Subject: Throttle and brake servo for our 1/5 petrol cars

We make parts for large model cars and need a standard-size rotary position servo, complete with a two-arm horn, lead and plug. One arm pulls the carburettor rod and the other the brake rod. We expect to sell 50,000 a year, assembled on our own line. Our repair bench must be able to change worn gears with a screwdriver, without unsoldering anything.

It drops into the existing tray: an opening of 41 x 20.5 mm, notched at the shaft end for the lead, with four screws on 48.8 x 10 mm in rubber bushes that seat in 4.5 mm. The shaft stands 10.25 mm from the middle of the opening. We have 32 mm below the tray's top face and 24 mm above it, horn included. The rods hook into 1.5 mm holes, 12 to 25 mm from the shaft at 3.25 mm pitch. At neutral the throttle arm stands 53 degrees clockwise from the line toward the lead end. Other horns must fit too, so the shaft has the usual 25-tooth, 5.9 mm spline and an M3 screw. Mass: 65 g at most, without the lead.

At 6 V it must give 13 kg cm at stall, with the rod in any hole, and turn 60 degrees unloaded in 0.25 s or less. We use 45 degrees each way and want at least 80 for setting up. Free play at the horn, when new, should stay under 1.5 degrees. The brake may be held on for minutes at 0.35 N m, and a jammed rod must not burn the servo out.

The receiver supplies 4.8 to 6 V and no more than 3 A, and sends pulses of 1,000 to 2,000 microseconds every 20 ms. Its pins are 0.64 mm square, three in a row at 2.54 mm.

The car shakes hard, and throws dust, water and some petrol at everything in it.

---

**What the rods and the tray ask for**

13 kg cm is 1.27 N m. I design for a stall torque of 1.35 N m. That is 54 N on a rod at 25 mm and 112 N at 12 mm, so the inner hole sets the bearings. The 41 x 20.5 mm opening sets the body at 40.5 x 20 mm. A turn of 60 degrees in 0.25 s needs 40 rpm at the shaft.

**A motor standing under the low end**

The case leaves at least 16 mm between its inner walls below the gears. A brushed motor 15.5 mm across and 19 mm long fits there upright, with its shaft among the gears. Laid across the case it would be too long. Laid lengthwise it would need a bevel or crown stage.

The motor stalls at 9 mN m and 2.5 A, so its resistance is 2.4 ohm. Lead and bridge add 0.25 ohm, which leaves 2.26 A and 8.1 mN m. Its free speed is 11,500 rpm.

**219 to 1 in a 20 mm width**

Four spur stages of 9:42, 11:41, 10:42 and 11:33 teeth give 219:1. At an assumed 76% efficiency the output is 8.1 mN m x 219 x 0.76 = 1.35 N m. Free speed is 11,500 / 219 = 52 rpm, or 0.19 s for 60 degrees.

Three stages would save a gear, but each needs about 6:1. With a 9-tooth pinion of module 0.3 that means a 54-tooth wheel, 16.2 mm at the pitch circle. Two case screws at mid-length leave a radius of only 6.8 mm round the centre pin. Without those screws the upper seal would be pressed only at its corners, 35 mm apart. I keep the screws and use wheels of at most 12.96 mm on that pin.

The first and third gears share the centre pin. The second hangs as a bell over a tower on the deck, and the motor pinion turns inside that tower. This puts two axes almost in line and leaves the other end free for the output wheel. At 17.15 mm that wheel nearly fills the 17.5 mm gear room.

**Teeth and pins at stall**

The last mesh carries 1.35 N m / 8.25 mm = 164 N. Over module 0.5 and a 3.5 mm face that is 94 MPa, or about 300 MPa at the root with a form factor near 3. The third mesh comes out much the same. Brass would be at its yield, so these four gears are 16MnCr5, case-hardened to 58 HRC. The second wheel sees about two fifths of that and is brass. The first is acetal.

The centre pin takes 164 N and about 76 N on the same side. Held only in the deck, a 2 mm pin would see about 2,100 MPa. Held at both ends it sees about 640 MPa, which a hardened dowel carries. Knurled brass inserts spread its end loads into the nylon. The steel third pinion runs on this pin in a bronze bush.

**An output shaft that takes the rod's pull**

The rod pulls 10.35 mm above the upper bearing. If it is square to its arm at neutral and stalls at 45 degrees, the pull at the inner hole is 1.35 N m / (12 mm x cos 45°) = 159 N. Two 3.5 mm wide bearings side by side above the wheel would load the upper one with 159 x 13.85 / 3.5 = 629 N. I put one 6 x 13 x 3.5 ball bearing in the cover and the other inside the output gear's hub, on a spigot of the deck. They are then 9.1 mm apart. With rod and tooth forces adding up, the upper bearing takes 340 + 44 = 384 N and the lower, with the rod pulling the other way, 181 + 130 = 311 N. Their static rating is 440 N. Bearings of 6 x 12 x 3, rated at 295 N, would be overloaded in both places, the upper one by some 30%.

The output gear combines wheel, hub, stop lug, journal and spline. Metal injection moulding forms it in one piece; tapping, hardening and grinding follow. The lug meets two blocks in the cover at 95 degrees, beyond the 90 that the controller drives.

**Sensing and control**

A potentiometer hangs under the deck. Its shaft passes through the spigot into an acetal coupler in the output gear, tight on both, so the coupling adds no lash. A 30 x 15.6 mm board lies below the motor, whose tags are soldered straight into it. Its controller cuts a stall back to about a third after some 5 s and switches off above 80 C at the motor. Before a reversal it shorts the motor until it has slowed to a tenth.

**Three mouldings and two seams**

With a single seam, the deck would be a loose plate that has to hold gear centres. I make it part of the middle case, with a gear cover above and a bottom cover below. All three are moulded in PA6-GF30, as is the horn. At 50,000 a year the moulds are justified, and the small metal gears come from bar and are hobbed. The shapes follow: 0.6 degrees of draft on the main walls, ribs instead of thick sections, and seats for the upper bearing and the inserts formed by core pins.

Each seam has a locating lip with a 0.6 mm FKM ring round it. A 6 x 1 mm O-ring seals the shaft under the horn, squeezed by 12%. Screw heads sit in recesses and close their holes by bearing on the nylon.

**Wires, assembly and repair**

Three 1.4 mm wires leave through a rubber grommet low at the shaft end and finish in a three-way plug. Three thinner ones join potentiometer and board. No wire crosses the turning joint.

Potentiometer, motor and pins go into the middle case first, then the greased gears from above, and the cover with six screws. The board is wired outside the case, put in from below and soldered to the motor. The bottom cover follows, with a foam pad that presses the board up. For repair, the horn and six screws come off and the first, second, third and output gears lift out; no solder joint is touched.

**Check against the brief**

- Tray, shaft position, spline, plug, rod holes and neutral angle: met. The body is 40.6 x 20 mm over its labels, with 4.5 mm slots on 48.8 x 10 and the shaft at 10.25; the spline has 25 teeth on 5.9 mm, the plug 2.54 mm pitch, the rod holes lie at 12 to 25 mm and the arm at 53 degrees.
- Height: met, with 29 of 32 mm below the ears' underside and 21.9 of 24 mm above it.
- Mass: not yet shown. I aimed for 55 g; the pieces add up to about 60 g by estimate, against 65. To be weighed before release.
- Torque: not shown. At 6 V the sum gives 1.35 against 1.27 N m, but it rests on the assumed efficiency, which must prove at least 72%. To be tested; if it is less, the ratio must rise, for which the speed leaves room.
- Rod in any hole: met by calculation, also if the rod is square at neutral and stalls at 45 degrees. At 12 mm the pull is then 159 N, and the upper bearing takes 384 N, the lower one 159 x 10.35 / 9.1 + 130 = 311 N. Against their rating of 440 N that leaves 15% in hand in the upper one.
- Speed: met by calculation, 0.19 to 0.20 s against 0.25.
- Travel: met, 90 degrees each way against 80.
- Free play: the teeth alone give about 0.5 degrees. With play in the bores I estimate 0.9 against 1.5, to be measured.
- Current: met at stall, 2.26 of 3 A, and by calculation in a reversal at full speed. There the motor's back-voltage would add nearly 6 V, and 12 / 2.65 = 4.5 A. The controller therefore first shorts the motor until it has slowed to a tenth, which leaves 6.6 / 2.65 = 2.5 A; to be tested.
- Signal: that the controller follows pulses of 1,000 to 2,000 microseconds every 20 ms, also at 4.8 V, is to be tested.
- Brake hold: 0.42 N m takes 0.7 A, and 0.7² x 2.4 = 1.2 W in the winding. The temperature is to be tested, as is the jammed rod. While the brake is held, the motor must stay under 80 C, where the controller would let the brake go.
- Gear change: met for the four gears that lift out. Missed for the motor pinion on its own, which is pressed onto the shaft of a soldered motor. The lower half is therefore sold as a spare, complete from middle case to plug with motor and pinion in it; it costs far more than a pinion, but the same six screws change it. Whether that will do is still to be asked of the buyer; if not, the motor must plug into the board.
- Shaking: to be tested. Motor and horn screws carry a locking patch.
- Dust, water and petrol: to be tested. The weak spots are the screw heads, which have no seals of their own; if they leak, sealant must go under them. The seams' rings are FKM, which withstands petrol, where silicone would swell; it is stiffer, so the seams' closing is to be tested too.
- Volume: the processes suit 50,000 a year.

**A gentler reversal and a soldered-in pinion**

Neither changes the shape of the model that follows. The gentler reversal is a matter of program and the lower half one of spares; they must be ready by the first delivery, the spare if the buyer accepts it. If not, the plug-in motor does change the model, and must come first.

design.py (build123d, millimetres) builds the pieces and their assembly, and ends with product, the parts list, where each made piece names the folder of its shop programs. Part 1 of 2:

FILE: design.py
"""Standard-size RC servo, 13 kg cm, with a two-arm horn, lead and plug."""

import math
from collections import namedtuple

from build123d import *


# Case. Its three mouldings share one origin, the middle of the underside.
case_length, case_width, case_height, corner_radius = 40.5, 20, 40, 2.2
draft_angle = 0.6
wall = 1.3
tray_top, case_bottom, case_top, cover_bottom = 7.2, 7.5, 28.3, 28.6
lip_inset, lip_wall, lip_height, lip_play = 0.85, 0.95, 1.3, 0.05
lip_bottom, lip_top = case_bottom - lip_height, case_top + lip_height
lip_lead, lip_lead_angle, lip_edge = 0.3, 20, 0.1  # rounded lead-in for the rings on both lips (ISO 3601-2)
seal_cord, seal_seat = 0.6, 0.82  # each ring lies in a three-cornered seat with legs of this length
seam_gap, seal_middle = case_bottom - tray_top, seal_seat * (1 - math.sqrt(0.5))
lead_in = 0.3
root_radius = 0.3

# Case screws; their heads close the holes by bearing on the nylon
screw_x, screw_y = 17.6, 7.5
screw_d, screw_head = 1.4, (2.7, 1.16)
head_recess, screw_clearance, screw_pilot = 2.8, 1.6, 1.15
post_radius, pad_radius = 1.7, 2.2
top_seat, slope_seat, tray_seat = 38.8, 34.4, 2.4
long_screw, short_screw, pot_screw = 18, 12, 4
pilot_start, pilot_top, pilot_depth = 9.7, 26.5, 6.3
channel_y, channel_width = 6.8, 3.6  # wall blocks lead the middle screws past the wheels
guide_d, guide_slit = 1.5, 1  # their bores open toward the wheels by less than a screw is thick
slope_screws = [(-screw_x, side * screw_y) for side in (-1, 1)]
middle_screws = [(0, side * screw_y) for side in (-1, 1)]
end_screws = [(screw_x, side * screw_y) for side in (-1, 1)]
corner_screws, top_screws = slope_screws + end_screws, middle_screws + end_screws

# Bottom cover
relief_x, relief_y, relief_height = 15.5, 5.3, 1.1
tray_inset, tray_pad_top = 1.5, 3.3

# Gear cover
slope_x, slope_angle, crease_radius, edge_radius = -12.1, 34, 2, 0.4
panel_width, panel_length, panel_start, panel_depth = 10, 6.8, 1.4, 0.25
ear_span, ear_width, ear_bottom, ear_thickness, ear_radius = 55, 18.6, 29, 2.4, 0.8
slot_pattern, slot_d, slot_mouth = (48.8, 10), 4.5, 2.6  # standard servo mounting
rib_width, rib_height, ear_rib_span = 2, 1, 48.8
keyhole_d, keyhole_end = 4.4, -10.8
boss_d, boss_height, boss_radius = 14.8, 2.5, 0.7
ear_edge, ear_blend = 0.2, 2
cover_inset, pad_bottom, head_floor, shaft_hole = 1.2, 36.6, 1, 6.3

# Gear train: module, teeth, profile shift, and the backlash taken off each gear
Gear = namedtuple("Gear", "module teeth shift backlash")
pressure_angle = 20
motor_pinion, first_wheel = Gear(0.3, 9, 0.4, 0.02), Gear(0.3, 42, -0.4, 0.03)
first_pinion, second_wheel = Gear(0.3, 11, 0.4, 0.02), Gear(0.3, 41, -0.4, 0.02)
second_pinion, third_wheel = Gear(0.3, 10, 0.4, 0.01), Gear(0.3, 42, -0.4, 0.04)
third_pinion, output_wheel = Gear(0.5, 11, 0.35, 0.01), Gear(0.5, 33, -0.35, 0.02)
case_hardness, case_depth = 58, 0.1  # HRC and mm, on the four steel gears of the last two stages
end_float, centre_allowance, head_room = 0.05, 0.01, 0.2  # for the mouldings' tolerance
press, light_press, plastic_press = 0.02, 0.01, 0.04  # interference on the diameter: in metal, in thin or hard rims, in mouldings
stages = [(motor_pinion, first_wheel), (first_pinion, second_wheel), (second_pinion, third_wheel), (third_pinion, output_wheel)]
centres = [pinion.module * (pinion.teeth + wheel.teeth) / 2 + centre_allowance for pinion, wheel in stages]
ratios = [wheel.teeth / pinion.teeth for pinion, wheel in stages]
output_x = case_length / 2 - 10
centre_x = output_x - centres[3]
second_x, motor_x = centre_x - centres[2], centre_x - centres[0]

# Deck of the middle case
deck_bottom, deck_top, thrust_top = 24, 25.5, 25.8
tower_d, tower_neck_d, tower_shoulder, tower_top, tower_roof, tower_gap = 6, 4, 29, 31.4, 27.9, 0.15
pedestal_d, pedestal_top, pedestal_roof = 8, 27.1, 25.2
bulkhead_x, bulkhead_wall, bulkhead_bottom = 0.4, 1.2, 14
under_boss_d, middle_boss_bottom = 3.6, 19.3
collar_d, deck_rib, deck_rib_bottom = 7, 1, 21.3

# Gears from the deck upward
first_z, first_face, first_length = thrust_top + end_float, 1.3, 3.85
second_z, second_face, bell_d, bell_bore, bell_height, bell_depth = 27.6, 1.7, 8.1, 6.4, 5.7, 3.9
second_pinion_z, gear_top = tower_top + end_float, 36.45
third_pinion_z, third_z, third_face = first_z + first_length + end_float, 33.7, 2.6
small_spigot, large_spigot = 3.3, 5.9  # the pinions' teeth run on into their wheels, turned down to these
gate_x, gate_dimple = 3.8, (2, 0.3)  # sinks the first wheel's gate mark clear of the second wheel
motor_pinion_z, motor_pinion_length, bore_chamfer = 25.3, 2.2, 0.1
motor_pinion_mouth = (1.55, 0.6)  # diameter and depth: it sets the pinion square on the shaft before the press begins
pin_play, bush_d = 0.03, 3
third_length = gear_top - third_pinion_z

# Gear pins, and the knurled brass inserts that spread their load into the nylon
centre_pin, second_pin = (2, 16), (1.2, 10)
centre_insert_d, tower_insert_d, insert_length, insert_wall, insert_play = 4, 3, 2.2, 1.2, 0.01
centre_pin_z, second_pin_z = thrust_top - insert_length, 28.8
bush_bore = centre_pin[0] + pin_play + press  # it closes by the press fit's interference

# Output gear and its two bearings
output_z, output_face, shaft_end = 29.8, 3.5, 46
bearing, ring_wall = (6, 13, 3.5), 0.75  # bore, outside, width
lower_bearing_z, upper_bearing_z, journal_play, ring_relief = 27.5, pad_bottom, 0.01, 0.2
gear_hub_d, shoulder_d, shoulder_z, core_hole, core_web = 14.8, 7.2, upper_bearing_z - 2 * end_float, 2.6, 1.2
spline_teeth, spline_d, spline_root, spline_land, spline_length = 25, 5.9, 5.4, 0.16, 3.3  # 25T servo spline
shaft_seal, seal_squeeze, gland_floor = (6, 1), 0.12, 41.2
horn_screw, horn_screw_head, thread_depth = (3, 6), (5.6, 2.4), 5.8
tap_drill, tap_drill_depth, drill_point = 2.5, 6.8, 0.75
coupler_size, coupler_radius, coupler_slot = (5.2, 4, 2.4), 0.8, 3.3
coupler_z = lower_bearing_z + bearing[2] + ring_relief
coupler_gate, gate_relief = (1, 0.6), (2.2, 0.7, 1.2)  # the coupler's gate, and the room for its vestige on either side of the pocket

# End stops: a lug on the output wheel meets two blocks in the cover, beyond the controller's travel
travel, stop_angle = 90, 95
lug_width, lug_radius, lug_top = 2.4, 8.5, 36.2
stop_radius, stop_width, stop_bottom = 6.8, 2.2, 33.6

# Horn
horn_z, horn_angle = shaft_end - spline_length, -53
horn_neck_d, arm_z, arm_thickness = 9.5, 4.8, 2.4
arm_root_radius, arm_tip_radius, arm_length = 6.45, 4, 24.7
hub_d, hub_height, hub_bore, hub_mouth = 12.4, 1, 6.3, 8.2
horn_seat, horn_hole = 4.4, 3.2
gusset_spacing, gusset_width, gusset_flat, gusset_end = 8, 1.2, 5, 10.8
rod_hole, rod_holes, rod_first, rod_pitch = 1.5, 5, 12, 3.25

# Motor
motor_d, motor_length, motor_cap, motor_z = 15.5, 19, 2, 23
motor_boss, motor_shaft_d = (4, 1), 1.5
motor_screw, motor_screw_head, motor_screw_y, motor_screw_hole, motor_thread = (1.6, 4), (3.2, 1.3), 5, 1.8, 2.6
motor_tag, motor_tag_y = (1.2, 0.3, 2), 5.5

# Potentiometer
pot_z, pot_angle, pot_d, pot_height = 21, 30, 11, 5
pot_ear_radius, pot_ear_d, pot_ear_thickness = 7.2, 3.2, 0.8
pot_bush, pot_shaft_d, pot_shaft_top, pot_flats, pot_flats_length = (4.5, 4), 3, 33.4, 2, 2.6
pot_pin, pot_pin_pitch, pot_pin_offset = (0.8, 0.3, 2), 2.5, 4

# Control board and its pad
board_size, board_radius = (30, 15.6, 1), 1
board_z = motor_z - motor_length - board_size[2]
board_hole, tag_hole, lead_hole, pot_hole = 4.4, 1.5, 0.9, 0.7
tag_pads = [(motor_x, side * motor_tag_y) for side in (-1, 1)]
lead_pads = [(13.2, k * 2.2) for k in (-1, 0, 1)]
pot_pads = [(8.9 + k * 1.9, 6.2) for k in (1, 0, -1)]
peg_x, peg_y, peg_d, peg_length, peg_hole = 13, 6.3, 1, 1.2, 1.2
pegs = [(peg_x, side * peg_y) for side in (-1, 1)]
board_rib, board_rib_y = (1.5, 3), 7
pad_size, pad_corner = (25, 8, 2.5), 1

# Lead, grommet and plug
wire_d, lead_z = 1.4, 9.1
pot_wire_d, loop_bend, loop_x, loop_y, loop_z = 0.7, 2.6, 0.8, (-2, 3), (11.2, 7.4)
notch_width, notch_height, notch_angle = 6.2, 3.2, 3.5  # width at the seam; the sides lean where the mould's halves shut on each other
grommet_squeeze, wire_grip = 0.2, 1.2  # the neck is larger than its notch, and the holes are smaller than the wires
grommet_flange, grommet_tip, grommet_length = (7.8, 5, 1), (6.8, 3.6), 5.6  # all but the tip
plug_size, plug_pitch, plug_at = (13, 7.9, 2.7), 2.54, (-44.2, 8.65, 0)  # JR servo plug for 0.64 mm square pins
plug_nose, plug_bevel, plug_mouth, plug_cavity, plug_front = 8.4, 0.6, 1, 1.8, 0.7
window_x, window_length, latch_end, latch_slit = 3, 1.7, 7.6, 0.3
contact_box, contact_length, contact_pin = 4, 10, 0.64

# Labels on the motor end: size, and place across and up
film = 0.1
mark_label, mark_label_at = (10, 12, 1.5), (0, 17.5)
seal_label, seal_label_at = (10.2, 6.2, 0.4), (0.5, 7.7)
dot_label, dot_label_at = 4.2, (2.2, 25.7)

ON_FLOOR = (Align.CENTER, Align.CENTER, Align.MIN)
HANGING = (Align.CENTER, Align.CENTER, Align.MAX)


def polar(radius, angle):
    return radius * math.cos(math.radians(angle)), radius * math.sin(math.radians(angle))


def level(z):
    return Plane.XY.offset(z)


def tip_d(gear):
    return gear.module * (gear.teeth + 2 + 2 * gear.shift)


def root_d(gear):
    return gear.module * (gear.teeth - 2.5 + 2 * gear.shift)


def toothed(gear, outside=None):
    """Involute teeth with round roots and one tooth on +X; outside cuts them short."""
    angle, pitch = math.radians(pressure_angle), gear.module * gear.teeth / 2
    base, root, tip = pitch * math.cos(angle), root_d(gear) / 2, (outside or tip_d(gear)) / 2
    thickness = gear.module * (math.pi / 2 + 2 * gear.shift * math.tan(angle)) - gear.backlash

    def half_tooth(radius):
        roll = math.acos(min(1, base / radius))
        return math.degrees(thickness / (2 * pitch) + math.tan(angle) - angle - math.tan(roll) + roll)

    foot = root + 0.3 * gear.module
    radii, step, edges = [foot + (tip - foot) * k / 5 for k in range(6)], 360 / gear.teeth, []
    for middle in (k * step for k in range(gear.teeth)):
        rising = [Vector(polar(r, middle - half_tooth(r))) for r in radii]
        falling = [Vector(polar(r, middle + half_tooth(r))) for r in reversed(radii)]
        edges += [
            Edge.make_spline(rising),
            Edge.make_three_point_arc(rising[-1], polar(tip, middle), falling[0]),
            Edge.make_spline(falling),
            Edge.make_three_point_arc(falling[-1], polar(root, middle + step / 2), polar(foot, middle + step - half_tooth(foot))),
        ]
    return Face(Wire(edges))


def serration(grow=0):
    """The spline's section with one tooth on +X, larger in diameter by grow."""
    step = 360 / spline_teeth
    corners = [(d, middle + side * spline_land / 2) for d, middle in ((spline_d, 0), (spline_root, 0.5)) for side in (-1, 1)]
    return Face(Wire.make_polygon([polar((d + grow) / 2, (k + share) * step) for k in range(spline_teeth) for d, share in corners]))


def socket(gear, spigot, tight):
    """The hole in a wheel that takes its pinion's shortened teeth, tight on their tips."""
    return toothed(gear, spigot - tight)


def outline(inset, z):
    """The case's plan, set in by inset, at height z."""
    with BuildSketch(level(z)) as plan:
        RectangleRounded(case_length - 2 * inset, case_width - 2 * inset, corner_radius - inset)
    return plan.sketch


def room(inset, z):
    """The plan of the room inside the walls, with a screw post in each corner."""
    with BuildSketch(level(z)) as plan:
        Rectangle(case_length - 2 * inset, case_width - 2 * inset)
        with GridLocations(2 * (screw_x + post_radius), 2 * (screw_y + post_radius), 2, 2):
            RectangleRounded(4 * post_radius, 4 * post_radius, post_radius, mode=Mode.SUBTRACT)
        fillet([v for v in plan.vertices() if math.isclose(abs(v.X), case_length / 2 - inset) or math.isclose(abs(v.Y), case_width / 2 - inset)], 2 * root_radius)
    return plan.sketch


def drafted(plan, z_to, angle=draft_angle):
    """A plan drawn out to height z_to, narrowing by the mould's draft."""
    z = plan.faces()[0].center().Z
    prisms = [Solid.extrude(face, (0, 0, z_to - z)) for face in plan.faces()]
    return [prism.draft(prism.faces().filter_by(Axis.Z, reverse=True), Plane((0, 0, z), z_dir=(0, 0, z_to - z)), angle) for prism in prisms]


def hollow(inset, z, z_floor):
    """The room from its mouth at z to its floor, with round corners there."""
    with BuildPart() as cutter:
        add(drafted(room(inset, z), z_floor))
        fillet(at_height(cutter.edges(), z_floor), root_radius)
    return cutter.part


def at_height(edges, z):
    return edges.filter_by(lambda e: math.isclose(e.bounding_box().min.Z, z, abs_tol=0.01) and math.isclose(e.bounding_box().max.Z, z, abs_tol=0.01))


def lips():
    """The lips that locate both covers; each end has a rounded lead-in over which its ring slides."""
    end_inset = lip_inset + lip_lead * math.tan(math.radians(lip_lead_angle))
    sections = ((end_inset, lip_bottom), (lip_inset, lip_bottom + lip_lead), (lip_inset, lip_top - lip_lead), (end_inset, lip_top))
    with BuildPart() as spigot:
        loft([outline(inset, z) for inset, z in sections], ruled=True)
        fillet([edge for _, z in sections for edge in at_height(spigot.edges(), z)], lip_edge)
    return spigot.part


def rebate(z_rim, z_floor):
    """A cover's rebate for the lip; its chamfer leads the lip in and presses the seal into the corner."""
    size = seal_seat - seam_gap - lip_play
    with BuildPart() as cutter:
        extrude(outline(lip_inset - lip_play, z_rim), z_floor - z_rim)
        loft([outline(lip_inset - lip_play - size, z_rim), outline(lip_inset - lip_play, z_rim + math.copysign(size, z_floor - z_rim))], ruled=True)
    return cutter.part


def channels(z):
    """The two wall blocks that lead the middle screws."""
    with BuildSketch(level(z)) as plan:
        with GridLocations(0, 2 * channel_y + channel_width, 1, 2):
            RectangleRounded(channel_width, channel_width, 0.5)
    return plan.sketch


def cover_side(inset=0):
    """The gear cover from the side, flat on top and sloped over the motor, set in by inset."""
    slope = math.radians(slope_angle)
    top, crease = case_height - inset, slope_x + inset * math.tan(slope / 2)
    with BuildSketch(Plane.XZ) as side:
        Polygon((case_length, 0), (case_length, top), (crease, top), (crease - top / math.tan(slope), 0), align=None)
        fillet(side.vertices().group_by(Axis.Y)[-1].sort_by(Axis.X)[0], crease_radius)
    return side.sketch


def screw_ways(z):
    """Guides for the two middle screws, slit where the wheels pass."""
    with BuildSketch(level(z)) as ways:
        with Locations(middle_screws):
            Circle(guide_d / 2)
        with GridLocations(0, 2 * screw_y - guide_d, 1, 2):
            Rectangle(guide_slit, guide_d)
    return ways.sketch


def stop_blocks(z):
    """The two blocks in the cover, each with a face that lies flat on the lug at the stop."""
    near = lug_width / 2 - (z - output_z - output_face) * math.tan(math.radians(draft_angle))
    with BuildSketch(level(z)) as blocks:
        with Locations(Location((output_x, 0), stop_angle) * Pos(stop_radius, near)):
            Rectangle(case_width / 2 - cover_inset / 2 - stop_radius, stop_width, align=(Align.MIN, Align.MIN))
        mirror(about=Plane.XZ)
    return blocks.sketch


def bore(d, z_from, z_to, mouth=0, taper=0):
    """A round body or hole along Z. As a hole it may have a lead-in of mouth at z_from, and narrow from there by taper degrees."""
    way, end = math.copysign(1, z_to - z_from), d / 2 - abs(z_to - z_from) * math.tan(math.radians(taper))
    with BuildPart() as cutter:
        with BuildSketch(Plane.XZ):
            entry = [(d / 2 + mouth, z_from), (d / 2, z_from + way * mouth)] if mouth else [(d / 2, z_from)]
            Polygon((0, z_from), *entry, (end, z_to), (0, z_to), align=None)
        revolve(axis=Axis.Z)
    return cutter.part


def pinion_well():
    """The bore that centres the motor and runs on into the tower, round its pinion."""
    with BuildPart() as well:
        with Locations((motor_x, 0, motor_z)):
            Cone(motor_boss[0] / 2 + 0.03, motor_boss[0] / 2 - 0.03, tower_roof - motor_z, align=ON_FLOOR)
    return well.part


def notch():
    """The grommet's notch in the end wall."""
    mouth = notch_width + 2 * lip_height * math.tan(math.radians(notch_angle))
    with BuildSketch(Plane.YZ.offset(case_length / 2)) as opening:
        with Locations((0, lip_bottom)):
            Trapezoid(mouth, notch_height + lip_height, 90 - notch_angle, align=(Align.CENTER, Align.MIN))
    return opening.sketch


def pot_screws():
    return [(output_x + x, y) for x, y in (polar(pot_ear_radius, pot_angle + turn) for turn in (0, 180))]


def motor_screws():
    return [(motor_x, side * motor_screw_y) for side in (-1, 1)]


def make_gear_cover():
    ear_top = ear_bottom + ear_thickness
    slope = Plane(origin=(slope_x, 0, case_height), x_dir=(0, -1, 0), z_dir=Vector(0, 0, 1).rotate(Axis.Y, -slope_angle))
    with BuildPart() as cover:
        add(drafted(outline(0, cover_bottom), case_height))
        extrude(cover_side(), case_width, both=True, mode=Mode.INTERSECT)
        fillet([e for e in cover.edges() if e.bounding_box().min.Z > ear_top and abs(e.center().Y) + abs(e.center().X) / 2 > case_width / 2 - 1], edge_radius)
        with BuildSketch(slope):
            with Locations((0, -panel_start - panel_length / 2)):
                RectangleRounded(panel_width, panel_length, 0.3)
        extrude(amount=-panel_depth, mode=Mode.SUBTRACT)

        # Ears that blend into the corners, with open slots, eased edges and a rib each
        with BuildPart() as flange:
            with BuildSketch(level(ear_bottom)) as ears:
                RectangleRounded(ear_span, ear_width, ear_radius)
                add(outline(0.05, 0))
                fillet(ears.vertices().filter_by(lambda v: abs(v.X) < case_length / 2 and math.isclose(abs(v.Y), ear_width / 2)), ear_blend)
                with GridLocations(*slot_pattern, 2, 2):
                    Circle(slot_d / 2, mode=Mode.SUBTRACT)
                with GridLocations(ear_span, slot_pattern[1], 2, 2):
                    Rectangle(ear_span - slot_pattern[0], slot_mouth, mode=Mode.SUBTRACT)
                fillet(ears.vertices().filter_by(lambda v: abs(v.X) > slot_pattern[0] / 2 and math.isclose(abs(abs(v.Y) - slot_pattern[1] / 2), slot_mouth / 2)), edge_radius)
            extrude(amount=ear_thickness)
            fillet(flange.edges().group_by(Axis.Z)[-1], ear_edge)
        with BuildSketch(level(ear_top)):
            RectangleRounded(ear_rib_span, rib_width, 0.6)
        extrude(amount=rib_height)
        fillet(at_height(cover.edges(), ear_top + rib_height).filter_by(lambda e: abs(e.center().X) > case_length / 2 + 0.1), 0.25)
        fillet(at_height(cover.edges(), ear_top).filter_by(lambda e: abs(e.center().X) < case_length / 2 and abs(e.center().Y) < ear_width / 2 - 0.1), root_radius)

        # Output boss, and the keyhole rib over the two gear pins
        with BuildPart() as crown:
            with BuildSketch(level(case_height)):
                with Locations(((output_x + keyhole_end) / 2, 0)):
                    SlotOverall(output_x - keyhole_end, rib_width)
                with Locations((centre_x, 0)):
                    Circle(keyhole_d / 2)
            extrude(amount=rib_height)
            fillet(crown.edges().group_by(Axis.Z)[-1], 0.25)
            with BuildSketch(level(case_height)):
                with Locations((output_x, 0)):
                    Circle(boss_d / 2)
            extrude(amount=boss_height, taper=3)
            fillet(crown.edges().group_by(Axis.Z)[-1], boss_radius)
        fillet(at_height(cover.edges(), case_height).filter_by(lambda e: keyhole_end - 0.1 < e.center().X < output_x + boss_d / 2 + 0.1 and abs(e.center().Y) < boss_d / 2 + 0.1), root_radius)

        # Gear room, with the two stop blocks, and pads for the screws, the inserts and the upper bearing
        inserts = ((centre_x, centre_insert_d, centre_pin, centre_pin_z), (second_x, tower_insert_d, second_pin, second_pin_z))
        with BuildPart(mode=Mode.SUBTRACT):
            add(drafted(room(cover_inset, lip_top), case_height))
            add(drafted(channels(case_height), cover_bottom), mode=Mode.SUBTRACT)
            add(drafted(stop_blocks(case_height), stop_bottom), mode=Mode.SUBTRACT)
            extrude(cover_side(wall), case_width, both=True, mode=Mode.INTERSECT)
            for places, bottom in ((middle_screws, pad_bottom), (end_screws, top_seat - head_floor)):
                with Locations(places):
                    add(bore(2 * pad_radius, case_height, bottom, taper=draft_angle), mode=Mode.SUBTRACT)
            with Locations([(x, y, slope_seat - head_floor) for x, y in slope_screws]):
                Cone(pad_radius, pad_radius + 0.1, 4, align=ON_FLOOR, mode=Mode.SUBTRACT)
            for x, d, *_ in (*inserts, (output_x, bearing[1])):
                with Locations((x, 0)):
                    add(bore(d + 2 * insert_wall, case_height, pad_bottom, taper=draft_angle), mode=Mode.SUBTRACT)
            for x, width in ((second_x, rib_width), (centre_x, 2 * rib_width)):  # wider where the bearing's pad almost meets the centre insert's
                with Locations(((x + output_x) / 2, 0, pad_bottom)):
                    Box(output_x - x, width, case_height - pad_bottom, align=ON_FLOOR, mode=Mode.SUBTRACT)
        add(rebate(cover_bottom, lip_top), mode=Mode.SUBTRACT)

        # Seats for the bearing and the inserts; the shaft seal's gland opens upward, under the horn
        seat_top = upper_bearing_z + bearing[2]
        with Locations((output_x, 0)):
            add(bore(bearing[1] - plastic_press, pad_bottom, seat_top, lead_in), mode=Mode.SUBTRACT)
            add(bore(bearing[1] - 2 * ring_wall, seat_top, seat_top + ring_relief), mode=Mode.SUBTRACT)
            add(bore(shaft_hole, seat_top, gland_floor), mode=Mode.SUBTRACT)
            add(bore(shaft_seal[0] + 2 * (shaft_seal[1] - seal_squeeze), case_height + boss_height, gland_floor, lead_in), mode=Mode.SUBTRACT)
        for x, d, (pin_d, length), z in inserts:
            with Locations((x, 0)):
                add(bore(d - plastic_press, pad_bottom, pad_bottom + insert_length, 0.2), mode=Mode.SUBTRACT)
                add(bore(pin_d + 0.2, pad_bottom, z + length + head_room), mode=Mode.SUBTRACT)

        # Screw holes with sunk heads
        add(drafted(screw_ways(pad_bottom), cover_bottom, -draft_angle), mode=Mode.SUBTRACT)
        with Locations(middle_screws):
            add(bore(guide_d, top_seat, pad_bottom, 0.1), mode=Mode.SUBTRACT)
        for places, seat in ((end_screws, top_seat), (slope_screws, slope_seat)):
            with Locations(places):
                add(bore(screw_clearance, seat, lip_top, taper=-draft_angle), mode=Mode.SUBTRACT)
        for places, seat in ((top_screws, top_seat), (slope_screws, slope_seat)):
            with Locations(places):
                add(bore(head_recess, seat, case_height), mode=Mode.SUBTRACT)
    return cover.part


def make_middle_case():
    inner = lip_inset + lip_wall
    boss_top, board_top = lower_bearing_z + bearing[2] - 2 * end_float, board_z + board_size[2]
    with BuildPart() as case:
        add(drafted(outline(0, case_bottom), case_top))
        add(lips())
        add(hollow(inner, lip_bottom, deck_bottom), mode=Mode.SUBTRACT)
        with BuildPart(mode=Mode.SUBTRACT):
            add(hollow(inner, lip_top, deck_top))
            add(drafted(channels(deck_bottom), case_height), mode=Mode.SUBTRACT)

        # Under the deck: bulkhead, ribbed collar under the pedestal, motor seat, and bosses for screws and the centre pin
        with BuildSketch(level(deck_bottom), mode=Mode.PRIVATE) as bulkhead:
            with Locations((bulkhead_x, 0)):
                Rectangle(bulkhead_wall, case_width - inner)
        add(drafted(bulkhead.sketch, bulkhead_bottom))
        with BuildSketch(level(deck_bottom), mode=Mode.PRIVATE) as collar:
            with Locations((output_x, 0)):
                Circle(collar_d / 2)
                Rectangle(deck_rib, case_width - inner)
            with Locations((bulkhead_x, 0)):
                Rectangle(case_length / 2 - inner / 2 - bulkhead_x, deck_rib, align=(Align.MIN, Align.CENTER))
        add(drafted(collar.sketch, deck_rib_bottom))
        for places, bottom in ((middle_screws, middle_boss_bottom), (pot_screws(), pot_z)):
            with BuildSketch(level(deck_bottom), mode=Mode.PRIVATE) as bosses:
                with Locations(places):
                    Circle(under_boss_d / 2)
            add(drafted(bosses.sketch, bottom))
        with BuildSketch(level(deck_bottom)):
            with Locations((motor_x, 0)):
                Circle(motor_boss[0] / 2 + wall)
                SlotCenterToCenter(2 * motor_screw_y, under_boss_d, rotation=90)
            with Locations((centre_x, 0)):
                Circle(centre_insert_d / 2 + insert_wall)
        extrude(amount=motor_z - deck_bottom)

        # Two wall ribs on whose ends the board is seated, each with a peg through it
        with BuildSketch(level(deck_bottom), mode=Mode.PRIVATE) as ribs:
            with Locations((peg_x, 0)):
                with GridLocations(0, 2 * board_rib_y, 1, 2):
                    Rectangle(*board_rib)
        add(drafted(ribs.sketch, board_top))
        with Locations([(x, y, board_top) for x, y in pegs]):
            Cone(peg_d / 2 - 0.05, peg_d / 2, peg_length, align=HANGING)

        # Tower: it carries the second gear's pin, and is open toward the first wheel
        with BuildPart():
            with Locations((second_x, 0, deck_top)):
                Cone(tower_d / 2, tower_d / 2 - 0.05, tower_shoulder - deck_top, align=ON_FLOOR)
            with Locations((second_x, 0, tower_shoulder)):
                Cylinder(tower_neck_d / 2, tower_top - tower_shoulder, align=ON_FLOOR)
            with Locations((centre_x, 0, deck_top)):
                clear = tip_d(first_wheel) / 2 + tower_gap
                Cone(clear, clear + 0.06, tower_top - deck_top, align=ON_FLOOR, mode=Mode.SUBTRACT)
        add(pinion_well(), mode=Mode.SUBTRACT)
        with Locations((motor_x, 0, motor_z)):
            Cone(motor_boss[0] / 2 + lead_in, motor_boss[0] / 2, lead_in, align=ON_FLOOR, mode=Mode.SUBTRACT)
        with Locations((second_x, 0)):
            add(bore(second_pin[0], tower_top, second_pin_z, 0.1), mode=Mode.SUBTRACT)
        with Locations((centre_x, 0)):
            add(bore(centre_insert_d - plastic_press, deck_top, centre_pin_z, 0.2), mode=Mode.SUBTRACT)

        # Pedestal and spigot for the lower bearing
        with BuildPart() as pedestal:
            with Locations((output_x, 0)):
                add(bore(pedestal_d, deck_top, pedestal_top, taper=draft_angle))
                add(bore(shoulder_d, pedestal_top, lower_bearing_z))
                add(bore(bearing[0] - journal_play, lower_bearing_z, boss_top))
            chamfer(pedestal.edges().group_by(Axis.Z)[-1], lead_in)
            fillet(at_height(pedestal.edges(), lower_bearing_z).sort_by(SortBy.RADIUS)[0], 0.1)
        with Locations((output_x, 0)):
            add(bore(pot_bush[0] + 0.1, deck_rib_bottom, pedestal_roof, lead_in, draft_angle), mode=Mode.SUBTRACT)
        with Locations((output_x, 0, pedestal_roof)):
            Cone(pot_shaft_d / 2 + 0.15, pot_shaft_d / 2 + 0.1, boss_top - pedestal_roof, align=ON_FLOOR, mode=Mode.SUBTRACT)

        # Screw holes and the grommet's notch
        add(drafted(screw_ways(deck_top), lip_top, -draft_angle), mode=Mode.SUBTRACT)
        with Locations(corner_screws):
            add(bore(screw_clearance, lip_top, pilot_top, 0.2, draft_angle), mode=Mode.SUBTRACT)
            add(bore(screw_clearance, lip_bottom, pilot_start, 0.2, draft_angle), mode=Mode.SUBTRACT)
            add(bore(screw_pilot, pilot_start, pilot_start + pilot_depth, 0.15, draft_angle), mode=Mode.SUBTRACT)
        for places, mouth in ((corner_screws, pilot_top), (middle_screws, deck_top)):
            with Locations(places):
                add(bore(screw_pilot, mouth, pilot_top - pilot_depth, 0.15, draft_angle), mode=Mode.SUBTRACT)
        with Locations(pot_screws()):
            add(bore(screw_pilot, pot_z, deck_top - 0.7, 0.15, draft_angle), mode=Mode.SUBTRACT)
        with Locations(motor_screws()):
            add(bore(motor_screw_hole, motor_z, deck_top), mode=Mode.SUBTRACT)
        extrude(notch(), -inner - 0.2, mode=Mode.SUBTRACT)
    return case.part


def make_bottom_cover():
    with BuildPart() as tray:
        add(drafted(outline(0, tray_top), 0))
        fillet(tray.edges().group_by(Axis.Z)[0], 0.25)
        with BuildSketch():
            with GridLocations(2 * relief_x + 10, 2 * relief_y + 10, 2, 2):
                RectangleRounded(10, 10, 1.5)
        extrude(amount=relief_height, mode=Mode.SUBTRACT)

        # Board room, with a pad over each corner relief and a boss round each screw head
        with BuildPart(mode=Mode.SUBTRACT) as board_room:
            add(drafted(room(tray_inset, lip_bottom), wall))
            with BuildSketch():
                with GridLocations(2 * (relief_x - wall) + 10, 2 * (relief_y - wall) + 10, 2, 2):
                    RectangleRounded(10, 10, 1.5 + wall)
            extrude(amount=relief_height + wall, mode=Mode.SUBTRACT)
            with Locations(corner_screws):
                Cylinder(pad_radius, tray_pad_top, align=ON_FLOOR, mode=Mode.SUBTRACT)
            fillet(at_height(board_room.edges(), wall), root_radius)
        add(rebate(tray_top, lip_bottom), mode=Mode.SUBTRACT)
        with Locations(corner_screws):
            add(bore(head_recess, 0, tray_seat), mode=Mode.SUBTRACT)
            add(bore(screw_clearance, tray_seat, lip_bottom, taper=-draft_angle), mode=Mode.SUBTRACT)
    return tray.part


def make_horn():
    arm_top = arm_z + arm_thickness
    hub_top = arm_top + hub_height
    lean = math.degrees(math.acos((arm_root_radius - arm_tip_radius) / arm_length))
    (root_x, root_y), (tip_x, tip_y) = polar(arm_root_radius, lean), polar(arm_tip_radius, lean)
    with BuildPart() as horn:
        with BuildSketch(level(arm_z)):
            with BuildLine():
                ThreePointArc((0, arm_root_radius), polar(arm_root_radius, (90 + lean) / 2), (root_x, root_y))
                Line((root_x, root_y), (arm_length + tip_x, tip_y))
                RadiusArc((arm_length + tip_x, tip_y), (arm_length + arm_tip_radius, 0), arm_tip_radius)
                mirror(about=Plane.XZ)
                mirror(about=Plane.YZ)
            make_face()
        extrude(amount=arm_thickness)
        fillet(horn.edges().group_by(Axis.Z)[-1], 0.2)
        add(bore(hub_d, arm_top, hub_top))
        fillet(horn.edges().group_by(Axis.Z)[-1], 0.3)
        Cone(horn_neck_d / 2 - 0.08, horn_neck_d / 2, arm_z, align=ON_FLOOR)

        # Gussets that run from the hub down into the arms
        with BuildSketch(Plane.XZ.offset(gusset_spacing / 2)):
            with BuildLine():
                Polyline((gusset_end, arm_top), (0, arm_top))
                Line((0, hub_top), (gusset_flat, hub_top))
                TangentArc((gusset_flat, hub_top), (gusset_end, arm_top), tangent=(1, 0))
                mirror(about=Plane.YZ)
            make_face()
        gusset = extrude(amount=gusset_width / 2, both=True)
        mirror(gusset, about=Plane.XZ)

        # Screw pocket, rod holes, and the spline, which is tight on the shaft
        add(bore(hub_bore, hub_top, horn_seat, (hub_mouth - hub_bore) / 2), mode=Mode.SUBTRACT)
        add(bore(horn_hole, 0, horn_seat), mode=Mode.SUBTRACT)
        extrude(serration(-press).rotate(Axis.Z, -horn_angle), spline_length, dir=(0, 0, 1), mode=Mode.SUBTRACT)
        Cone(spline_d / 2 + 0.1, spline_root / 2 - 0.1, 0.5, align=ON_FLOOR, mode=Mode.SUBTRACT)
        with Locations([(side * (rod_first + k * rod_pitch), 0, arm_top) for side in (-1, 1) for k in range(rod_holes)]):
            Hole(rod_hole / 2, arm_thickness)
    return horn.part


def make_output_gear(stock=0):
    """Hub, wheel, stop lug, journal and spline in one; its origin is the wheel's underside. With stock it is the moulded blank."""
    hub_z, journal_z, spline_z, top = (z - output_z for z in (lower_bearing_z, shoulder_z, horn_z - lead_in, shaft_end))
    seat_z, pocket_z = hub_z + bearing[2], coupler_z - output_z
    blank_draft = draft_angle if stock else 0
    with BuildPart() as gear:
        extrude(toothed(output_wheel), output_face, dir=(0, 0, 1))
        add(bore(gear_hub_d, 0, hub_z, taper=draft_angle))
        add(bore(shoulder_d, output_face, journal_z, taper=draft_angle))
        with BuildSketch(level(output_face), mode=Mode.PRIVATE) as lug:
            with Locations((lug_radius / 2, 0)):
                RectangleRounded(lug_radius, lug_width, root_radius)
        add(drafted(lug.sketch, lug_top - output_z))
        add(bore(bearing[0] - journal_play + 2 * stock, journal_z, spline_z, taper=blank_draft))
        with Locations((0, 0, spline_z)):
            Cone((bearing[0] - journal_play) / 2, spline_root / 2 - 0.05, lead_in, align=ON_FLOOR)
        with BuildPart():
            extrude(serration().moved(Pos(0, 0, spline_z)), top - spline_z, dir=(0, 0, 1))
            with Locations((0, 0, spline_z)):
                Cone(spline_root / 2 - 0.1 + top - spline_z, spline_root / 2 - 0.1, top - spline_z, align=ON_FLOOR, mode=Mode.INTERSECT)

        # Horn screw's thread, seat of the lower bearing, pocket for the coupler with reliefs for its gate, and a core that evens the walls
        if stock:
            add(bore(tap_drill - 2 * stock, top, top - tap_drill_depth, taper=draft_angle), mode=Mode.SUBTRACT)
        else:
            add(bore(horn_screw[0], top, top - thread_depth), mode=Mode.SUBTRACT)
            add(bore(tap_drill, top, top - tap_drill_depth), mode=Mode.SUBTRACT)
            with Locations((0, 0, top - tap_drill_depth)):
                Cone(0, tap_drill / 2, drill_point, align=HANGING, mode=Mode.SUBTRACT)
        add(bore(bearing[1] - light_press - 2 * stock, hub_z, seat_z, lead_in + stock, blank_draft), mode=Mode.SUBTRACT)
        add(bore(bearing[1] - 2 * ring_wall, seat_z, pocket_z), mode=Mode.SUBTRACT)
        with BuildSketch(level(pocket_z)):
            RectangleRounded(*(size - plastic_press for size in coupler_size[:2]), coupler_radius, rotation=pot_angle)
        extrude(amount=coupler_size[2], mode=Mode.SUBTRACT)
        with BuildSketch(level(pocket_z)):
            RectangleRounded(gate_relief[0], coupler_size[1] + 2 * gate_relief[1], root_radius, rotation=pot_angle)
        extrude(amount=gate_relief[2], mode=Mode.SUBTRACT)
        add(bore(core_hole, pocket_z, top - tap_drill_depth - drill_point - core_web, taper=draft_angle), mode=Mode.SUBTRACT)
    return gear.part


def make_pot_coupler():
    """Tight in the output gear and on the potentiometer's flats, so that the wiper follows without lash."""
    with BuildPart() as coupler:
        with BuildSketch():
            RectangleRounded(*coupler_size[:2], coupler_radius)
            RectangleRounded(coupler_slot, pot_flats - plastic_press, root_radius, mode=Mode.SUBTRACT)
        extrude(amount=coupler_size[2])
        chamfer(coupler.faces().sort_by(Axis.Z)[0].inner_wires().edges(), 0.2)
        chamfer(coupler.faces().sort_by(Axis.Z)[-1].outer_wire().edges(), 0.2)
    return coupler.part


def pin_insert(outside, pin):
    with BuildPart() as insert:
        Cylinder(outside / 2, insert_length, align=ON_FLOOR)
        Hole((pin[0] + insert_play) / 2)
        chamfer(insert.edges().filter_by(GeomType.CIRCLE), bore_chamfer)
    return insert.part


def make_centre_insert():
    return pin_insert(centre_insert_d, centre_pin)


def make_tower_insert():
    return pin_insert(tower_insert_d, second_pin)


def pinion(gear, length, hole, spigot=None, spigot_from=0, spigot_to=0, mouth=None):
    """A pinion standing on z = 0; between spigot_from and spigot_to its teeth are turned down to spigot. mouth is the bore's stepped lead-in."""
    with BuildPart() as part:
        extrude(toothed(gear), length, dir=(0, 0, 1))
        if spigot:
            with BuildSketch(level(spigot_from)):
                Circle(tip_d(gear))
                Circle(spigot / 2, mode=Mode.SUBTRACT)
            extrude(amount=spigot_to - spigot_from, mode=Mode.SUBTRACT)
        add(bore(hole, 0, length), mode=Mode.SUBTRACT)
        if mouth:
            add(bore(mouth[0], 0, mouth[1], bore_chamfer), mode=Mode.SUBTRACT)
    return part.part


def make_third_pinion():
    return pinion(third_pinion, third_length, bush_d, large_spigot, third_z - third_pinion_z, third_length)


def make_pinion_bush():
    """Carries the steel third pinion on the centre pin."""
    with BuildPart() as bush:
        Cylinder((bush_d + press) / 2, third_length, align=ON_FLOOR)
        chamfer(bush.edges().group_by(Axis.Z)[0], 0.1)
        Hole(bush_bore / 2)
    return bush.part


def make_second_pinion():
    return pinion(second_pinion, gear_top - second_pinion_z, second_pin[0] + pin_play, small_spigot, 0, second_z + bell_height - second_pinion_z)


def make_first_pinion():
    return pinion(first_pinion, first_length, centre_pin[0] + pin_play, small_spigot, 0, first_face)


def make_motor_pinion():
    return pinion(motor_pinion, motor_pinion_length, motor_shaft_d - press, mouth=motor_pinion_mouth)


def make_third_wheel():
    with BuildPart() as wheel:
        extrude(toothed(third_wheel), third_face, dir=(0, 0, 1))
        extrude(socket(third_pinion, large_spigot, light_press), third_face, dir=(0, 0, 1), mode=Mode.SUBTRACT)
    return wheel.part


def make_second_wheel():
    """A bell that hangs over the tower, with its teeth round the skirt."""
    with BuildPart() as wheel:
        extrude(toothed(second_wheel), second_face, dir=(0, 0, 1))
        add(bore(bell_d, 0, bell_height))
        chamfer(wheel.edges().group_by(Axis.Z)[-1], lead_in)
        add(bore(bell_bore, 0, bell_depth), mode=Mode.SUBTRACT)
        extrude(socket(second_pinion, small_spigot, press), bell_height, dir=(0, 0, 1), mode=Mode.SUBTRACT)
    return wheel.part


def make_first_wheel():
    """Moulded round the shortened teeth of the first pinion."""
    with BuildPart() as wheel:
        extrude(toothed(first_wheel), first_face, dir=(0, 0, 1))
        extrude(toothed(first_pinion, small_spigot), first_face, dir=(0, 0, 1), mode=Mode.SUBTRACT)
        with Locations((gate_x, 0, first_face)):
            Hole(gate_dimple[0] / 2, gate_dimple[1])
    return wheel.part


def lead_way():
    """Section of the way that seals and grips the three bonded wires."""
    with BuildSketch(Plane.YZ) as way:
        with GridLocations(wire_d, 0, 3, 1):
            Circle(wire_grip / 2)
        Rectangle(2 * wire_d, wire_grip / 2)
    return way.sketch


def make_grommet():
    """Its origin is where the lead passes the outer face of the case."""
    neck = lip_inset + lip_wall
    width, height, thickness = grommet_flange
    with BuildPart() as grommet:
        with BuildSketch(Plane.YZ):
            RectangleRounded(width, height, 0.6)
        with BuildSketch(Plane.YZ.offset(grommet_length)):
            RectangleRounded(*grommet_tip, 0.6)
        loft()
        with Locations((0, 0, case_bottom - lead_z)):
            Box(neck, notch_width + 2 * grommet_squeeze, notch_height + grommet_squeeze, align=(Align.MAX, Align.CENTER, Align.MIN))
        with Locations((-neck, 0, 0)):
            Box(lip_wall, notch_width + 2 * grommet_squeeze, lead_z - lip_bottom, align=(Align.MIN, Align.CENTER, Align.MAX))  # fills the gap in the lip
        with BuildSketch(Plane.YZ.offset(-neck)):
            RectangleRounded(width, height, 0.6)
        extrude(amount=-thickness)
        extrude(lead_way(), 2 * grommet_length, both=True, mode=Mode.SUBTRACT)
    return grommet.part


def make_control_board():
    with BuildPart() as board:
        with BuildSketch():
            RectangleRounded(*board_size[:2], board_radius)
            for places, d in (([(motor_x, 0)], board_hole), (tag_pads, tag_hole), (lead_pads, lead_hole), (pot_pads, pot_hole), (pegs, peg_hole)):
                with Locations(places):
                    Circle(d / 2, mode=Mode.SUBTRACT)
        extrude(amount=board_size[2])
    return board.part


def sheet_piece(length, width, radius, thickness):
    with BuildPart() as piece:
        with BuildSketch():
            RectangleRounded(length, width, radius)
        extrude(amount=thickness)
    return piece.part


def make_board_pad():
    return sheet_piece(*pad_size[:2], pad_corner, pad_size[2])


def make_mark_label():
    return sheet_piece(*mark_label, film)


def make_seal_label():
    return sheet_piece(*seal_label, film)


def make_dot_label():
    with BuildPart() as dot:
        Cylinder(dot_label / 2, film, align=ON_FLOOR)
    return dot.part


# Bought parts


def make_case_seal():
    """An O-ring as it lies round the lip, with its cord still round."""
    path = outline(lip_inset - seal_middle, 0).wire()
    with BuildPart() as seal:
        with BuildSketch(Plane(path @ 0, z_dir=path % 0)):
            Circle(seal_cord / 2)
        sweep(path=path)
    return seal.part


def make_shaft_seal():
    inside, cord = shaft_seal
    with BuildPart() as seal:
        Torus((inside + cord) / 2, cord / 2)
    return seal.part


def make_screw(d, length, head, point):
    """Pan head with a cross recess; the shank ends in a cone point long."""
    head_d, head_height = head
    with BuildPart() as screw:
        Cylinder(head_d / 2, head_height, align=ON_FLOOR)
        fillet(screw.edges().group_by(Axis.Z)[-1], 0.5 * head_height)
        Cylinder(d / 2, length - point, align=HANGING)
        with Locations((0, 0, -length)):
            Cone(d / 2 - point / 2, d / 2, point, align=ON_FLOOR)
        with BuildSketch(Plane.XZ):
            with Locations((0, head_height)):
                Trapezoid(0.6 * head_d, 0.65 * head_height, 60, rotation=180, align=(Align.CENTER, Align.MIN))
        wing = extrude(amount=0.065 * head_d, both=True, mode=Mode.SUBTRACT)
        add(wing, rotation=(0, 0, 90), mode=Mode.SUBTRACT)
    return screw.part


def make_tapping_screw(length):
    return make_screw(screw_d, length, screw_head, 0.8 * screw_d)


def make_pin(d, length):
    with BuildPart() as pin:
        Cylinder(d / 2, length, align=ON_FLOOR)
        chamfer(pin.edges().filter_by(GeomType.CIRCLE), d / 10)
    return pin.part


def make_ring(inside, outside, width):
    with BuildPart() as ring:
        Cylinder(outside / 2, width, align=ON_FLOOR)
        Hole(inside / 2)
        chamfer(ring.edges().filter_by(GeomType.CIRCLE), 0.15)
    return ring.part


def make_inner_ring():
    return make_ring(bearing[0], bearing[0] + 2 * ring_wall, bearing[2])


def make_outer_ring():
    inside, outside, width = bearing
    with BuildPart() as ring:
        add(make_ring(outside - 2 * ring_wall, outside, width))
        with Locations((0, 0, width / 5)):
            add(make_ring(inside + 2 * ring_wall + 0.04, outside - ring_wall, 3 * width / 5))
    return ring.part


def make_motor_can():
    """Its origin is the middle of the front face."""
    with BuildPart() as can:
        Cylinder(motor_d / 2, motor_length - motor_cap, align=HANGING)
        fillet(can.edges().group_by(Axis.Z)[-1], 0.6)
        Cylinder(motor_d / 2 - 0.4, motor_length, align=HANGING)
        add(bore(motor_boss[0], -motor_length - motor_boss[1], motor_boss[1]))
        chamfer(can.edges().group_by(Axis.Z)[-1], lead_in)
        with Locations((0, 0, -motor_length)):
            with GridLocations(0, 2 * motor_tag_y, 1, 2):
                Box(*motor_tag, align=HANGING)
        add(bore(motor_shaft_d + 0.04, -motor_length - motor_boss[1], motor_boss[1]), mode=Mode.SUBTRACT)
        with GridLocations(0, 2 * motor_screw_y, 1, 2):
            add(bore(motor_screw[0], 0, -motor_thread), mode=Mode.SUBTRACT)
    return can.part


def make_motor_rotor():
    with BuildPart() as rotor:
        add(bore(motor_shaft_d, end_float - motor_length, motor_pinion_z + motor_pinion_length - motor_z))
        chamfer(rotor.edges().group_by(Axis.Z)[-1], 0.15)
    return rotor.part


def make_pot_body():
    """Its origin is the middle of the mounting face."""
    with BuildPart() as pot:
        Cylinder(pot_d / 2, pot_height, align=HANGING)
        with BuildSketch():
            SlotCenterToCenter(2 * pot_ear_radius, pot_ear_d)
            with GridLocations(2 * pot_ear_radius, 0, 2, 1):
                Circle(screw_clearance / 2, mode=Mode.SUBTRACT)
        extrude(amount=-pot_ear_thickness)
        Cylinder(pot_bush[0] / 2, pot_bush[1], align=ON_FLOOR)
        chamfer(pot.edges().group_by(Axis.Z)[-1], lead_in)
        with Locations([(k * pot_pin_pitch, pot_pin_offset, -pot_height) for k in (-1, 0, 1)]):
            Box(*pot_pin, align=HANGING)
        add(bore(pot_shaft_d + 0.04, 1 - pot_height, pot_bush[1]), mode=Mode.SUBTRACT)
    return pot.part


def make_pot_shaft():
    top = pot_shaft_top - pot_z
    with BuildPart() as shaft:
        add(bore(pot_shaft_d, 1 + end_float - pot_height, top))
        with Locations((0, 0, top)):
            with GridLocations(0, pot_flats + pot_shaft_d, 1, 2):
                Box(pot_shaft_d, pot_shaft_d, pot_flats_length, align=HANGING, mode=Mode.SUBTRACT)
        chamfer(shaft.edges().group_by(Axis.Z)[-1], 0.2)
    return shaft.part


def make_plug_housing():
    """Its origin is the middle of the lower front edge; the wires enter from +X."""
    length, width, height = plug_size
    ahead = (Align.MIN, Align.CENTER, Align.CENTER)
    with BuildPart() as plug:
        Box(plug_nose, width - 0.3, height, align=(Align.MIN, Align.CENTER, Align.MIN))
        chamfer(plug.edges().filter_by(Axis.X).group_by(Axis.Z)[-1], plug_bevel)
        with Locations((length, 0, 0)):
            Box(length - plug_nose, width, height, align=(Align.MAX, Align.CENTER, Align.MIN))
        with GridLocations(0, plug_pitch, 1, 3):
            with Locations((0, 0, height / 2)):
                Box(length, plug_mouth, plug_mouth, align=ahead, mode=Mode.SUBTRACT)
            with Locations((plug_front, 0, height / 2)):
                Box(length, plug_cavity, plug_cavity, align=ahead, mode=Mode.SUBTRACT)
            with Locations((window_x, 0, height)):
                Box(window_length, plug_cavity, height, align=ahead, mode=Mode.SUBTRACT)
        with GridLocations(0, plug_pitch, 1, 2):
            with Locations((window_x + window_length, 0, height)):
                Box(latch_end - window_x - window_length, latch_slit, 1.2, align=ahead, mode=Mode.SUBTRACT)
        chamfer(plug.faces().sort_by(Axis.X)[0].inner_wires().edges(), 0.2)
    return plug.part


def make_plug_contact():
    """Socket, web and crimp barrel along +X."""
    ahead = (Align.MIN, Align.CENTER, Align.CENTER)
    with BuildPart() as contact:
        Box(contact_length, plug_cavity, plug_cavity, align=ahead)
        chamfer(contact.edges().filter_by(Axis.X), 0.25)
        Box(contact_box, contact_pin, contact_pin, align=ahead, mode=Mode.SUBTRACT)
        with Locations((contact_box - 0.9, 0, plug_cavity / 2)):
            Box(0.2, plug_cavity, 0.5, mode=Mode.SUBTRACT)
        with Locations((contact_box, 0, 0.5)):
            Box(2, plug_cavity, plug_cavity, align=ahead, mode=Mode.SUBTRACT)
        with Locations((contact_length, 0, 0)):
            Cylinder(wire_d / 2, 6, rotation=(0, 90, 0), mode=Mode.SUBTRACT)
    return contact.part


def on_motor_end(y, z):
    """A label's place on the drafted end wall."""
    lean = abs(z - case_bottom) * math.tan(math.radians(draft_angle))
    tilt = draft_angle if z - case_bottom > 1 else 0
    return Plane((lean - case_length / 2, y, z), x_dir=(0, -1, 0), z_dir=Vector(-1, 0, 0).rotate(Axis.Y, tilt)).location

# The gears stand so that each tooth faces a gap
second_turn = 180 / second_pinion.teeth
first_turn = -second_turn * ratios[1]
motor_turn = 180 / motor_pinion.teeth - first_turn * ratios[0]

if __name__ == "__main__":
    long_tapping, short_tapping, pot_tapping = (make_tapping_screw(length) for length in (long_screw, short_screw, pot_screw))
    case_seal, plug_contact = make_case_seal(), make_plug_contact()
    centre_insert, inner_ring, outer_ring = make_centre_insert(), make_inner_ring(), make_outer_ring()
    motor_fixing = make_screw(*motor_screw, motor_screw_head, 0.2)
    assembly = Compound(children=[
        Location() * make_middle_case(),  # Middle case-1
        Location() * make_gear_cover(),  # Gear cover-1
        Location() * make_bottom_cover(),  # Bottom cover-1
        Location((0, 0, case_bottom - seal_middle)) * case_seal,  # Case seal-1
        Location((0, 0, case_top + seal_middle)) * case_seal,  # Case seal-2
        *[Location((x, y, top_seat), (0, 0, 20)) * long_tapping for x, y in top_screws],  # Long case screw
        *[Location((x, y, slope_seat), (0, 0, 20)) * short_tapping for x, y in slope_screws],  # Short case screw
        *[Location((x, y, tray_seat), (180, 0, 0)) * short_tapping for x, y in corner_screws],  # Short case screw
        Location((motor_x, 0, motor_z)) * make_motor_can(),  # Motor can-1
        Location((motor_x, 0, motor_z)) * make_motor_rotor(),  # Motor rotor-1
        *[Location((x, y, deck_top)) * motor_fixing for x, y in motor_screws()],  # Motor screw
        Location((motor_x, 0, motor_pinion_z), (0, 0, motor_turn)) * make_motor_pinion(),  # Motor pinion-1
        *[Location((centre_x, 0, z)) * centre_insert for z in (centre_pin_z, pad_bottom)],  # Centre insert
        Location((second_x, 0, pad_bottom)) * make_tower_insert(),  # Tower insert-1
        Location((centre_x, 0, centre_pin_z)) * make_pin(*centre_pin),  # Centre pin-1
        Location((second_x, 0, second_pin_z)) * make_pin(*second_pin),  # Tower pin-1
        Location((centre_x, 0, first_z), (0, 0, first_turn)) * make_first_wheel(),  # First wheel-1
        Location((centre_x, 0, first_z), (0, 0, first_turn)) * make_first_pinion(),  # First pinion-1
        Location((second_x, 0, second_z), (0, 0, second_turn)) * make_second_wheel(),  # Second wheel-1
        Location((second_x, 0, second_pinion_z), (0, 0, second_turn)) * make_second_pinion(),  # Second pinion-1
        Location((centre_x, 0, third_z)) * make_third_wheel(),  # Third wheel-1
        Location((centre_x, 0, third_pinion_z)) * make_third_pinion(),  # Third pinion-1
        Location((centre_x, 0, third_pinion_z)) * make_pinion_bush(),  # Pinion bush-1
        Location((output_x, 0, output_z)) * make_output_gear(),  # Output gear-1
        Location((output_x, 0, coupler_z), (0, 0, pot_angle)) * make_pot_coupler(),  # Potentiometer coupler-1
        Location((output_x, 0, lower_bearing_z)) * inner_ring,  # Lower bearing inner ring-1
        Location((output_x, 0, lower_bearing_z)) * outer_ring,  # Lower bearing outer ring-1
        Location((output_x, 0, upper_bearing_z)) * inner_ring,  # Upper bearing inner ring-1
        Location((output_x, 0, upper_bearing_z)) * outer_ring,  # Upper bearing outer ring-1
        Location((output_x, 0, gland_floor + shaft_seal[1] / 2)) * make_shaft_seal(),  # Shaft seal-1
        Location((output_x, 0, horn_z), (0, 0, horn_angle)) * make_horn(),  # Horn-1
        Location((output_x, 0, horn_z + horn_seat)) * make_screw(*horn_screw, horn_screw_head, 0.35),  # Horn screw-1
        Location((output_x, 0, pot_z), (0, 0, pot_angle)) * make_pot_body(),  # Potentiometer body-1
        Location((output_x, 0, pot_z), (0, 0, pot_angle)) * make_pot_shaft(),  # Potentiometer shaft-1
        *[Location((x, y, pot_z - pot_ear_thickness), (180, 0, 0)) * pot_tapping for x, y in pot_screws()],  # Potentiometer screw
        Location((0, 0, board_z)) * make_control_board(),  # Control board-1
        Location((0, 0, wall)) * make_board_pad(),  # Board pad-1
        Location((case_length / 2, 0, lead_z)) * make_grommet(),  # Grommet-1
        Location(plug_at) * make_plug_housing(),  # Plug housing-1
        *[Location(plug_at) * Location((plug_front, k * plug_pitch, plug_size[2] / 2)) * plug_contact for k in (1, 0, -1)],  # Plug contact
        on_motor_end(*mark_label_at) * make_mark_label(),  # Conformity label-1
        on_motor_end(*seal_label_at) * make_seal_label(),  # Warranty label-1
        on_motor_end(*dot_label_at) * make_dot_label(),  # Inspection label-1
    ])

    case_plastic = {"material": "PA6-GF30", "finish": "#1d1d1f plastic"}
    steel, brass = {"material": "case-hardening steel 16MnCr5", "finish": "blackened steel"}, {"material": "brass C360", "finish": "brass"}
    bronze, acetal = {"material": "phosphor bronze", "finish": "bronze"}, {"material": "acetal (POM)", "finish": "white plastic"}
    motor = "brushed DC motor 15.5 x 19, 6 V 3 W, 11500 rpm free, 9 mN m and 2.5 A stalled, plastic brush cap, clockwise with plus on its marked tag"
    potentiometer = "servo potentiometer 5 kilohm, 220 degrees"
    plug = "JR servo plug, 3-way 2.54 mm, 3 A, with crimp sockets"
    ring = {"bought": "ball bearing 686 %g x %g x %g, open, greased, static rating 440 N" % bearing, "material": "bearing steel 100Cr6", "finish": "steel"}
    grease = "synthetic PAO grease with PTFE, NLGI 1, safe on plastics and NBR"


    def ribbon(k):
        """Wire k of the lead (-1 black, 0 red, 1 white): from its pad through the grommet, round the back of the case to its contact."""
        x, y = lead_pads[k + 1]
        side, mouth = k * wire_d, case_length / 2 + grommet_length
        bend, bend_start = 3.1 * wire_d, mouth - 1.2
        plug_x, plug_y, _ = plug_at
        return [
            ["case", [x, y, board_z + board_size[2]], [0, 0, 1]],
            ["case", [case_length / 2 - 2.7, side, lead_z], [1, 0, 0]],
            ["case", [bend_start, side, lead_z], [1, 0, 0]],
            ["case", [bend_start + bend, side + bend, lead_z - side], [0, 1, 0]],
            ["case", [mouth + 1 - side, 28, wire_d], [-0.1, 1, 0]],
            ["case", [20, 38 - side, wire_d / 2], [-1, 0, 0]],
            ["case", [10 + side, 25, wire_d / 2], [-0.15, -1, 0]],
            ["case", [-1, 13 - side, wire_d], [-1, 0, 0]],
            ["case", [-18, 12.3 - side, 1.5 - 0.2 * k], [-1, -0.15, 0.05]],
            ["case", [plug_x + plug_size[0], plug_y - k * plug_pitch, plug_size[2] / 2], [-1, 0, 0]],
            ["case", [plug_x + plug_front + contact_length - 2.9, plug_y - k * plug_pitch, plug_size[2] / 2], [-1, 0, 0]],
        ]


    def pot_wire(k):
        """Wire k of the potentiometer, 28 to 45 long: it is soldered while the board lies beside the case, and then stowed in one loop."""
        pin = (Location((output_x, 0, pot_z), (0, 0, pot_angle)) * Pos(-k * pot_pin_pitch, pot_pin_offset, -pot_height - pot_pin[2])).position
        (front, back), (high, low), side = loop_y, loop_z, k * (pot_wire_d + 0.1)
        x, (pad_x, pad_y) = loop_x + side, pot_pads[k + 1]
        return [
            ["case", list(pin), [0, 0, -1]],
            ["case", [pin.X, pin.Y + high - pin.Z, high], [0, -1, 0]],
            ["case", [pin.X, front, high], [0, -1, 0]],
            ["case", [(pin.X + x) / 2, front - (pin.X - x) / 2, high], [-1, 0, 0]],
            ["case", [x, front, high], [0, 1, 0]],
            ["case", [x, back, (high + low) / 2], [0, 1, -0.5]],
            ["case", [x + loop_bend - side, pad_y - side, low], [1, 0, -0.3]],
            ["case", [pad_x, pad_y, board_z + board_size[2]], [0, 0, -1]],
        ]


    def hinge(name, x, **more):
        return {"name": name, "type": "hinge", "on": "case", "moves": name, "at": [x, 0, output_z], "axis": [0, 0, 1], **more}


    def rod_at(radius):
        x, y = polar(radius, horn_angle)
        return [output_x + x, y, horn_z + arm_z + arm_thickness / 2]


    rating, stall_torque = 13, 1.35  # the kg cm that the servo is sold by, and the N m that it gives at 6 V
    outer_hole = rod_first + (rod_holes - 1) * rod_pitch
    down, up = [0, 0, -1], [0, 0, 1]

    product = {
        "name": "RC servo 13 kg cm with two-arm horn",
        "yearly": 50000,
        "pieces": {
            "Middle case": {"folder": "middle_case", **case_plastic},
            "Gear cover": {"folder": "gear_cover", **case_plastic},
            "Bottom cover": {"folder": "bottom_cover", **case_plastic},
            "Horn": {"folder": "horn", **case_plastic},
            "Output gear": {"folder": "output_gear", **steel},
            "Potentiometer coupler": {"folder": "pot_coupler", **acetal},
            "Centre insert": {"folder": "centre_insert", **brass},
            "Tower insert": {"folder": "tower_insert", **brass},
            "Third wheel": {"folder": "third_wheel", **steel},
            "Third pinion": {"folder": "third_pinion", **steel},
            "Pinion bush": {"folder": "pinion_bush", **bronze},
            "Second wheel": {"folder": "second_wheel", **brass},
            "Second pinion": {"folder": "second_pinion", **steel},
            "First wheel": {"folder": "first_wheel", **acetal},
            "First pinion": {"folder": "first_pinion", **bronze},
            "Motor pinion": {"folder": "motor_pinion", **brass},
            "Control board": {"folder": "control_board", "material": "FR4", "finish": "green plastic"},
            "Board pad": {"folder": "board_pad", "material": "foam", "finish": "grey foam"},
            "Grommet": {"folder": "grommet", "material": "rubber NBR", "finish": "black rubber"},
            "Conformity label": {"folder": "conformity_label", "material": "PET", "finish": "#c4c5c8 plastic"},
            "Warranty label": {"folder": "warranty_label", "material": "PET", "finish": "#e6dcdc plastic"},
            "Inspection label": {"folder": "inspection_label", "material": "PET", "finish": "#5fc48c plastic"},
            "Case seal": {"bought": f"O-ring 35 x {seal_cord}, FKM", "material": "rubber FKM", "finish": "#7c2a2e rubber", "grams": 0.06},
            "Shaft seal": {"bought": "ORING %gx%g" % shaft_seal, "material": "rubber NBR", "finish": "black rubber"},
            "Long case screw": {"bought": f"TAPPING {screw_d}x{long_screw}", "finish": "blackened steel"},
            "Short case screw": {"bought": f"TAPPING {screw_d}x{short_screw}", "finish": "blackened steel"},
            "Potentiometer screw": {"bought": f"TAPPING {screw_d}x{pot_screw}"},
            # Motor screws and horn screw carry a dry locking patch on their threads
            "Motor screw": {"bought": "ISO7045 M%gx%g" % motor_screw},
            "Horn screw": {"bought": "ISO7045 M%gx%g" % horn_screw, "finish": "blackened steel"},
            "Centre pin": {"bought": "hardened dowel pin %g x %g" % centre_pin, "material": "bearing steel 100Cr6", "finish": "steel"},
            "Tower pin": {"bought": "hardened dowel pin %g x %g" % second_pin, "material": "bearing steel 100Cr6", "finish": "steel"},
            "Upper bearing inner ring": {**ring, "grams": 0.6},
            "Upper bearing outer ring": {**ring, "grams": 1.3},
            "Lower bearing inner ring": {**ring, "grams": 0.6},
            "Lower bearing outer ring": {**ring, "grams": 1.3},
            "Motor can": {"bought": motor, "material": "steel DC01", "finish": "zinc steel", "grams": 16,
                          "threads": [{"male": False, "d": motor_screw[0], "pitch": 0.35, "from": [0, y, 0], "to": [0, y, -motor_thread]} for _, y in motor_screws()]},
            "Motor rotor": {"bought": motor, "material": "stainless steel 420", "finish": "steel", "grams": 0.3},
            "Potentiometer body": {"bought": potentiometer, "material": "PBT-GF30", "finish": "blue plastic", "grams": 1.2},
            "Potentiometer shaft": {"bought": potentiometer, "material": "brass C360", "finish": "brass", "grams": 1},
            "Plug housing": {"bought": plug, "material": "PBT-GF30", "finish": "#262628 plastic", "grams": 0.25},
            "Plug contact": {"bought": plug, "material": "phosphor bronze", "finish": "gold", "grams": 0.06},
        },
        "bodies": {
            "case": ["Middle case-1"],
            "output": ["Output gear-1", "Potentiometer coupler-1", "Horn-1", "Horn screw-1", "Upper bearing inner ring-1", "Lower bearing outer ring-1", "Potentiometer shaft-1"],
            "third gear": ["Third pinion-1", "Third wheel-1", "Pinion bush-1"],
            "second gear": ["Second pinion-1", "Second wheel-1"],
            "first gear": ["First pinion-1", "First wheel-1"],
            "rotor": ["Motor rotor-1", "Motor pinion-1"],
        },
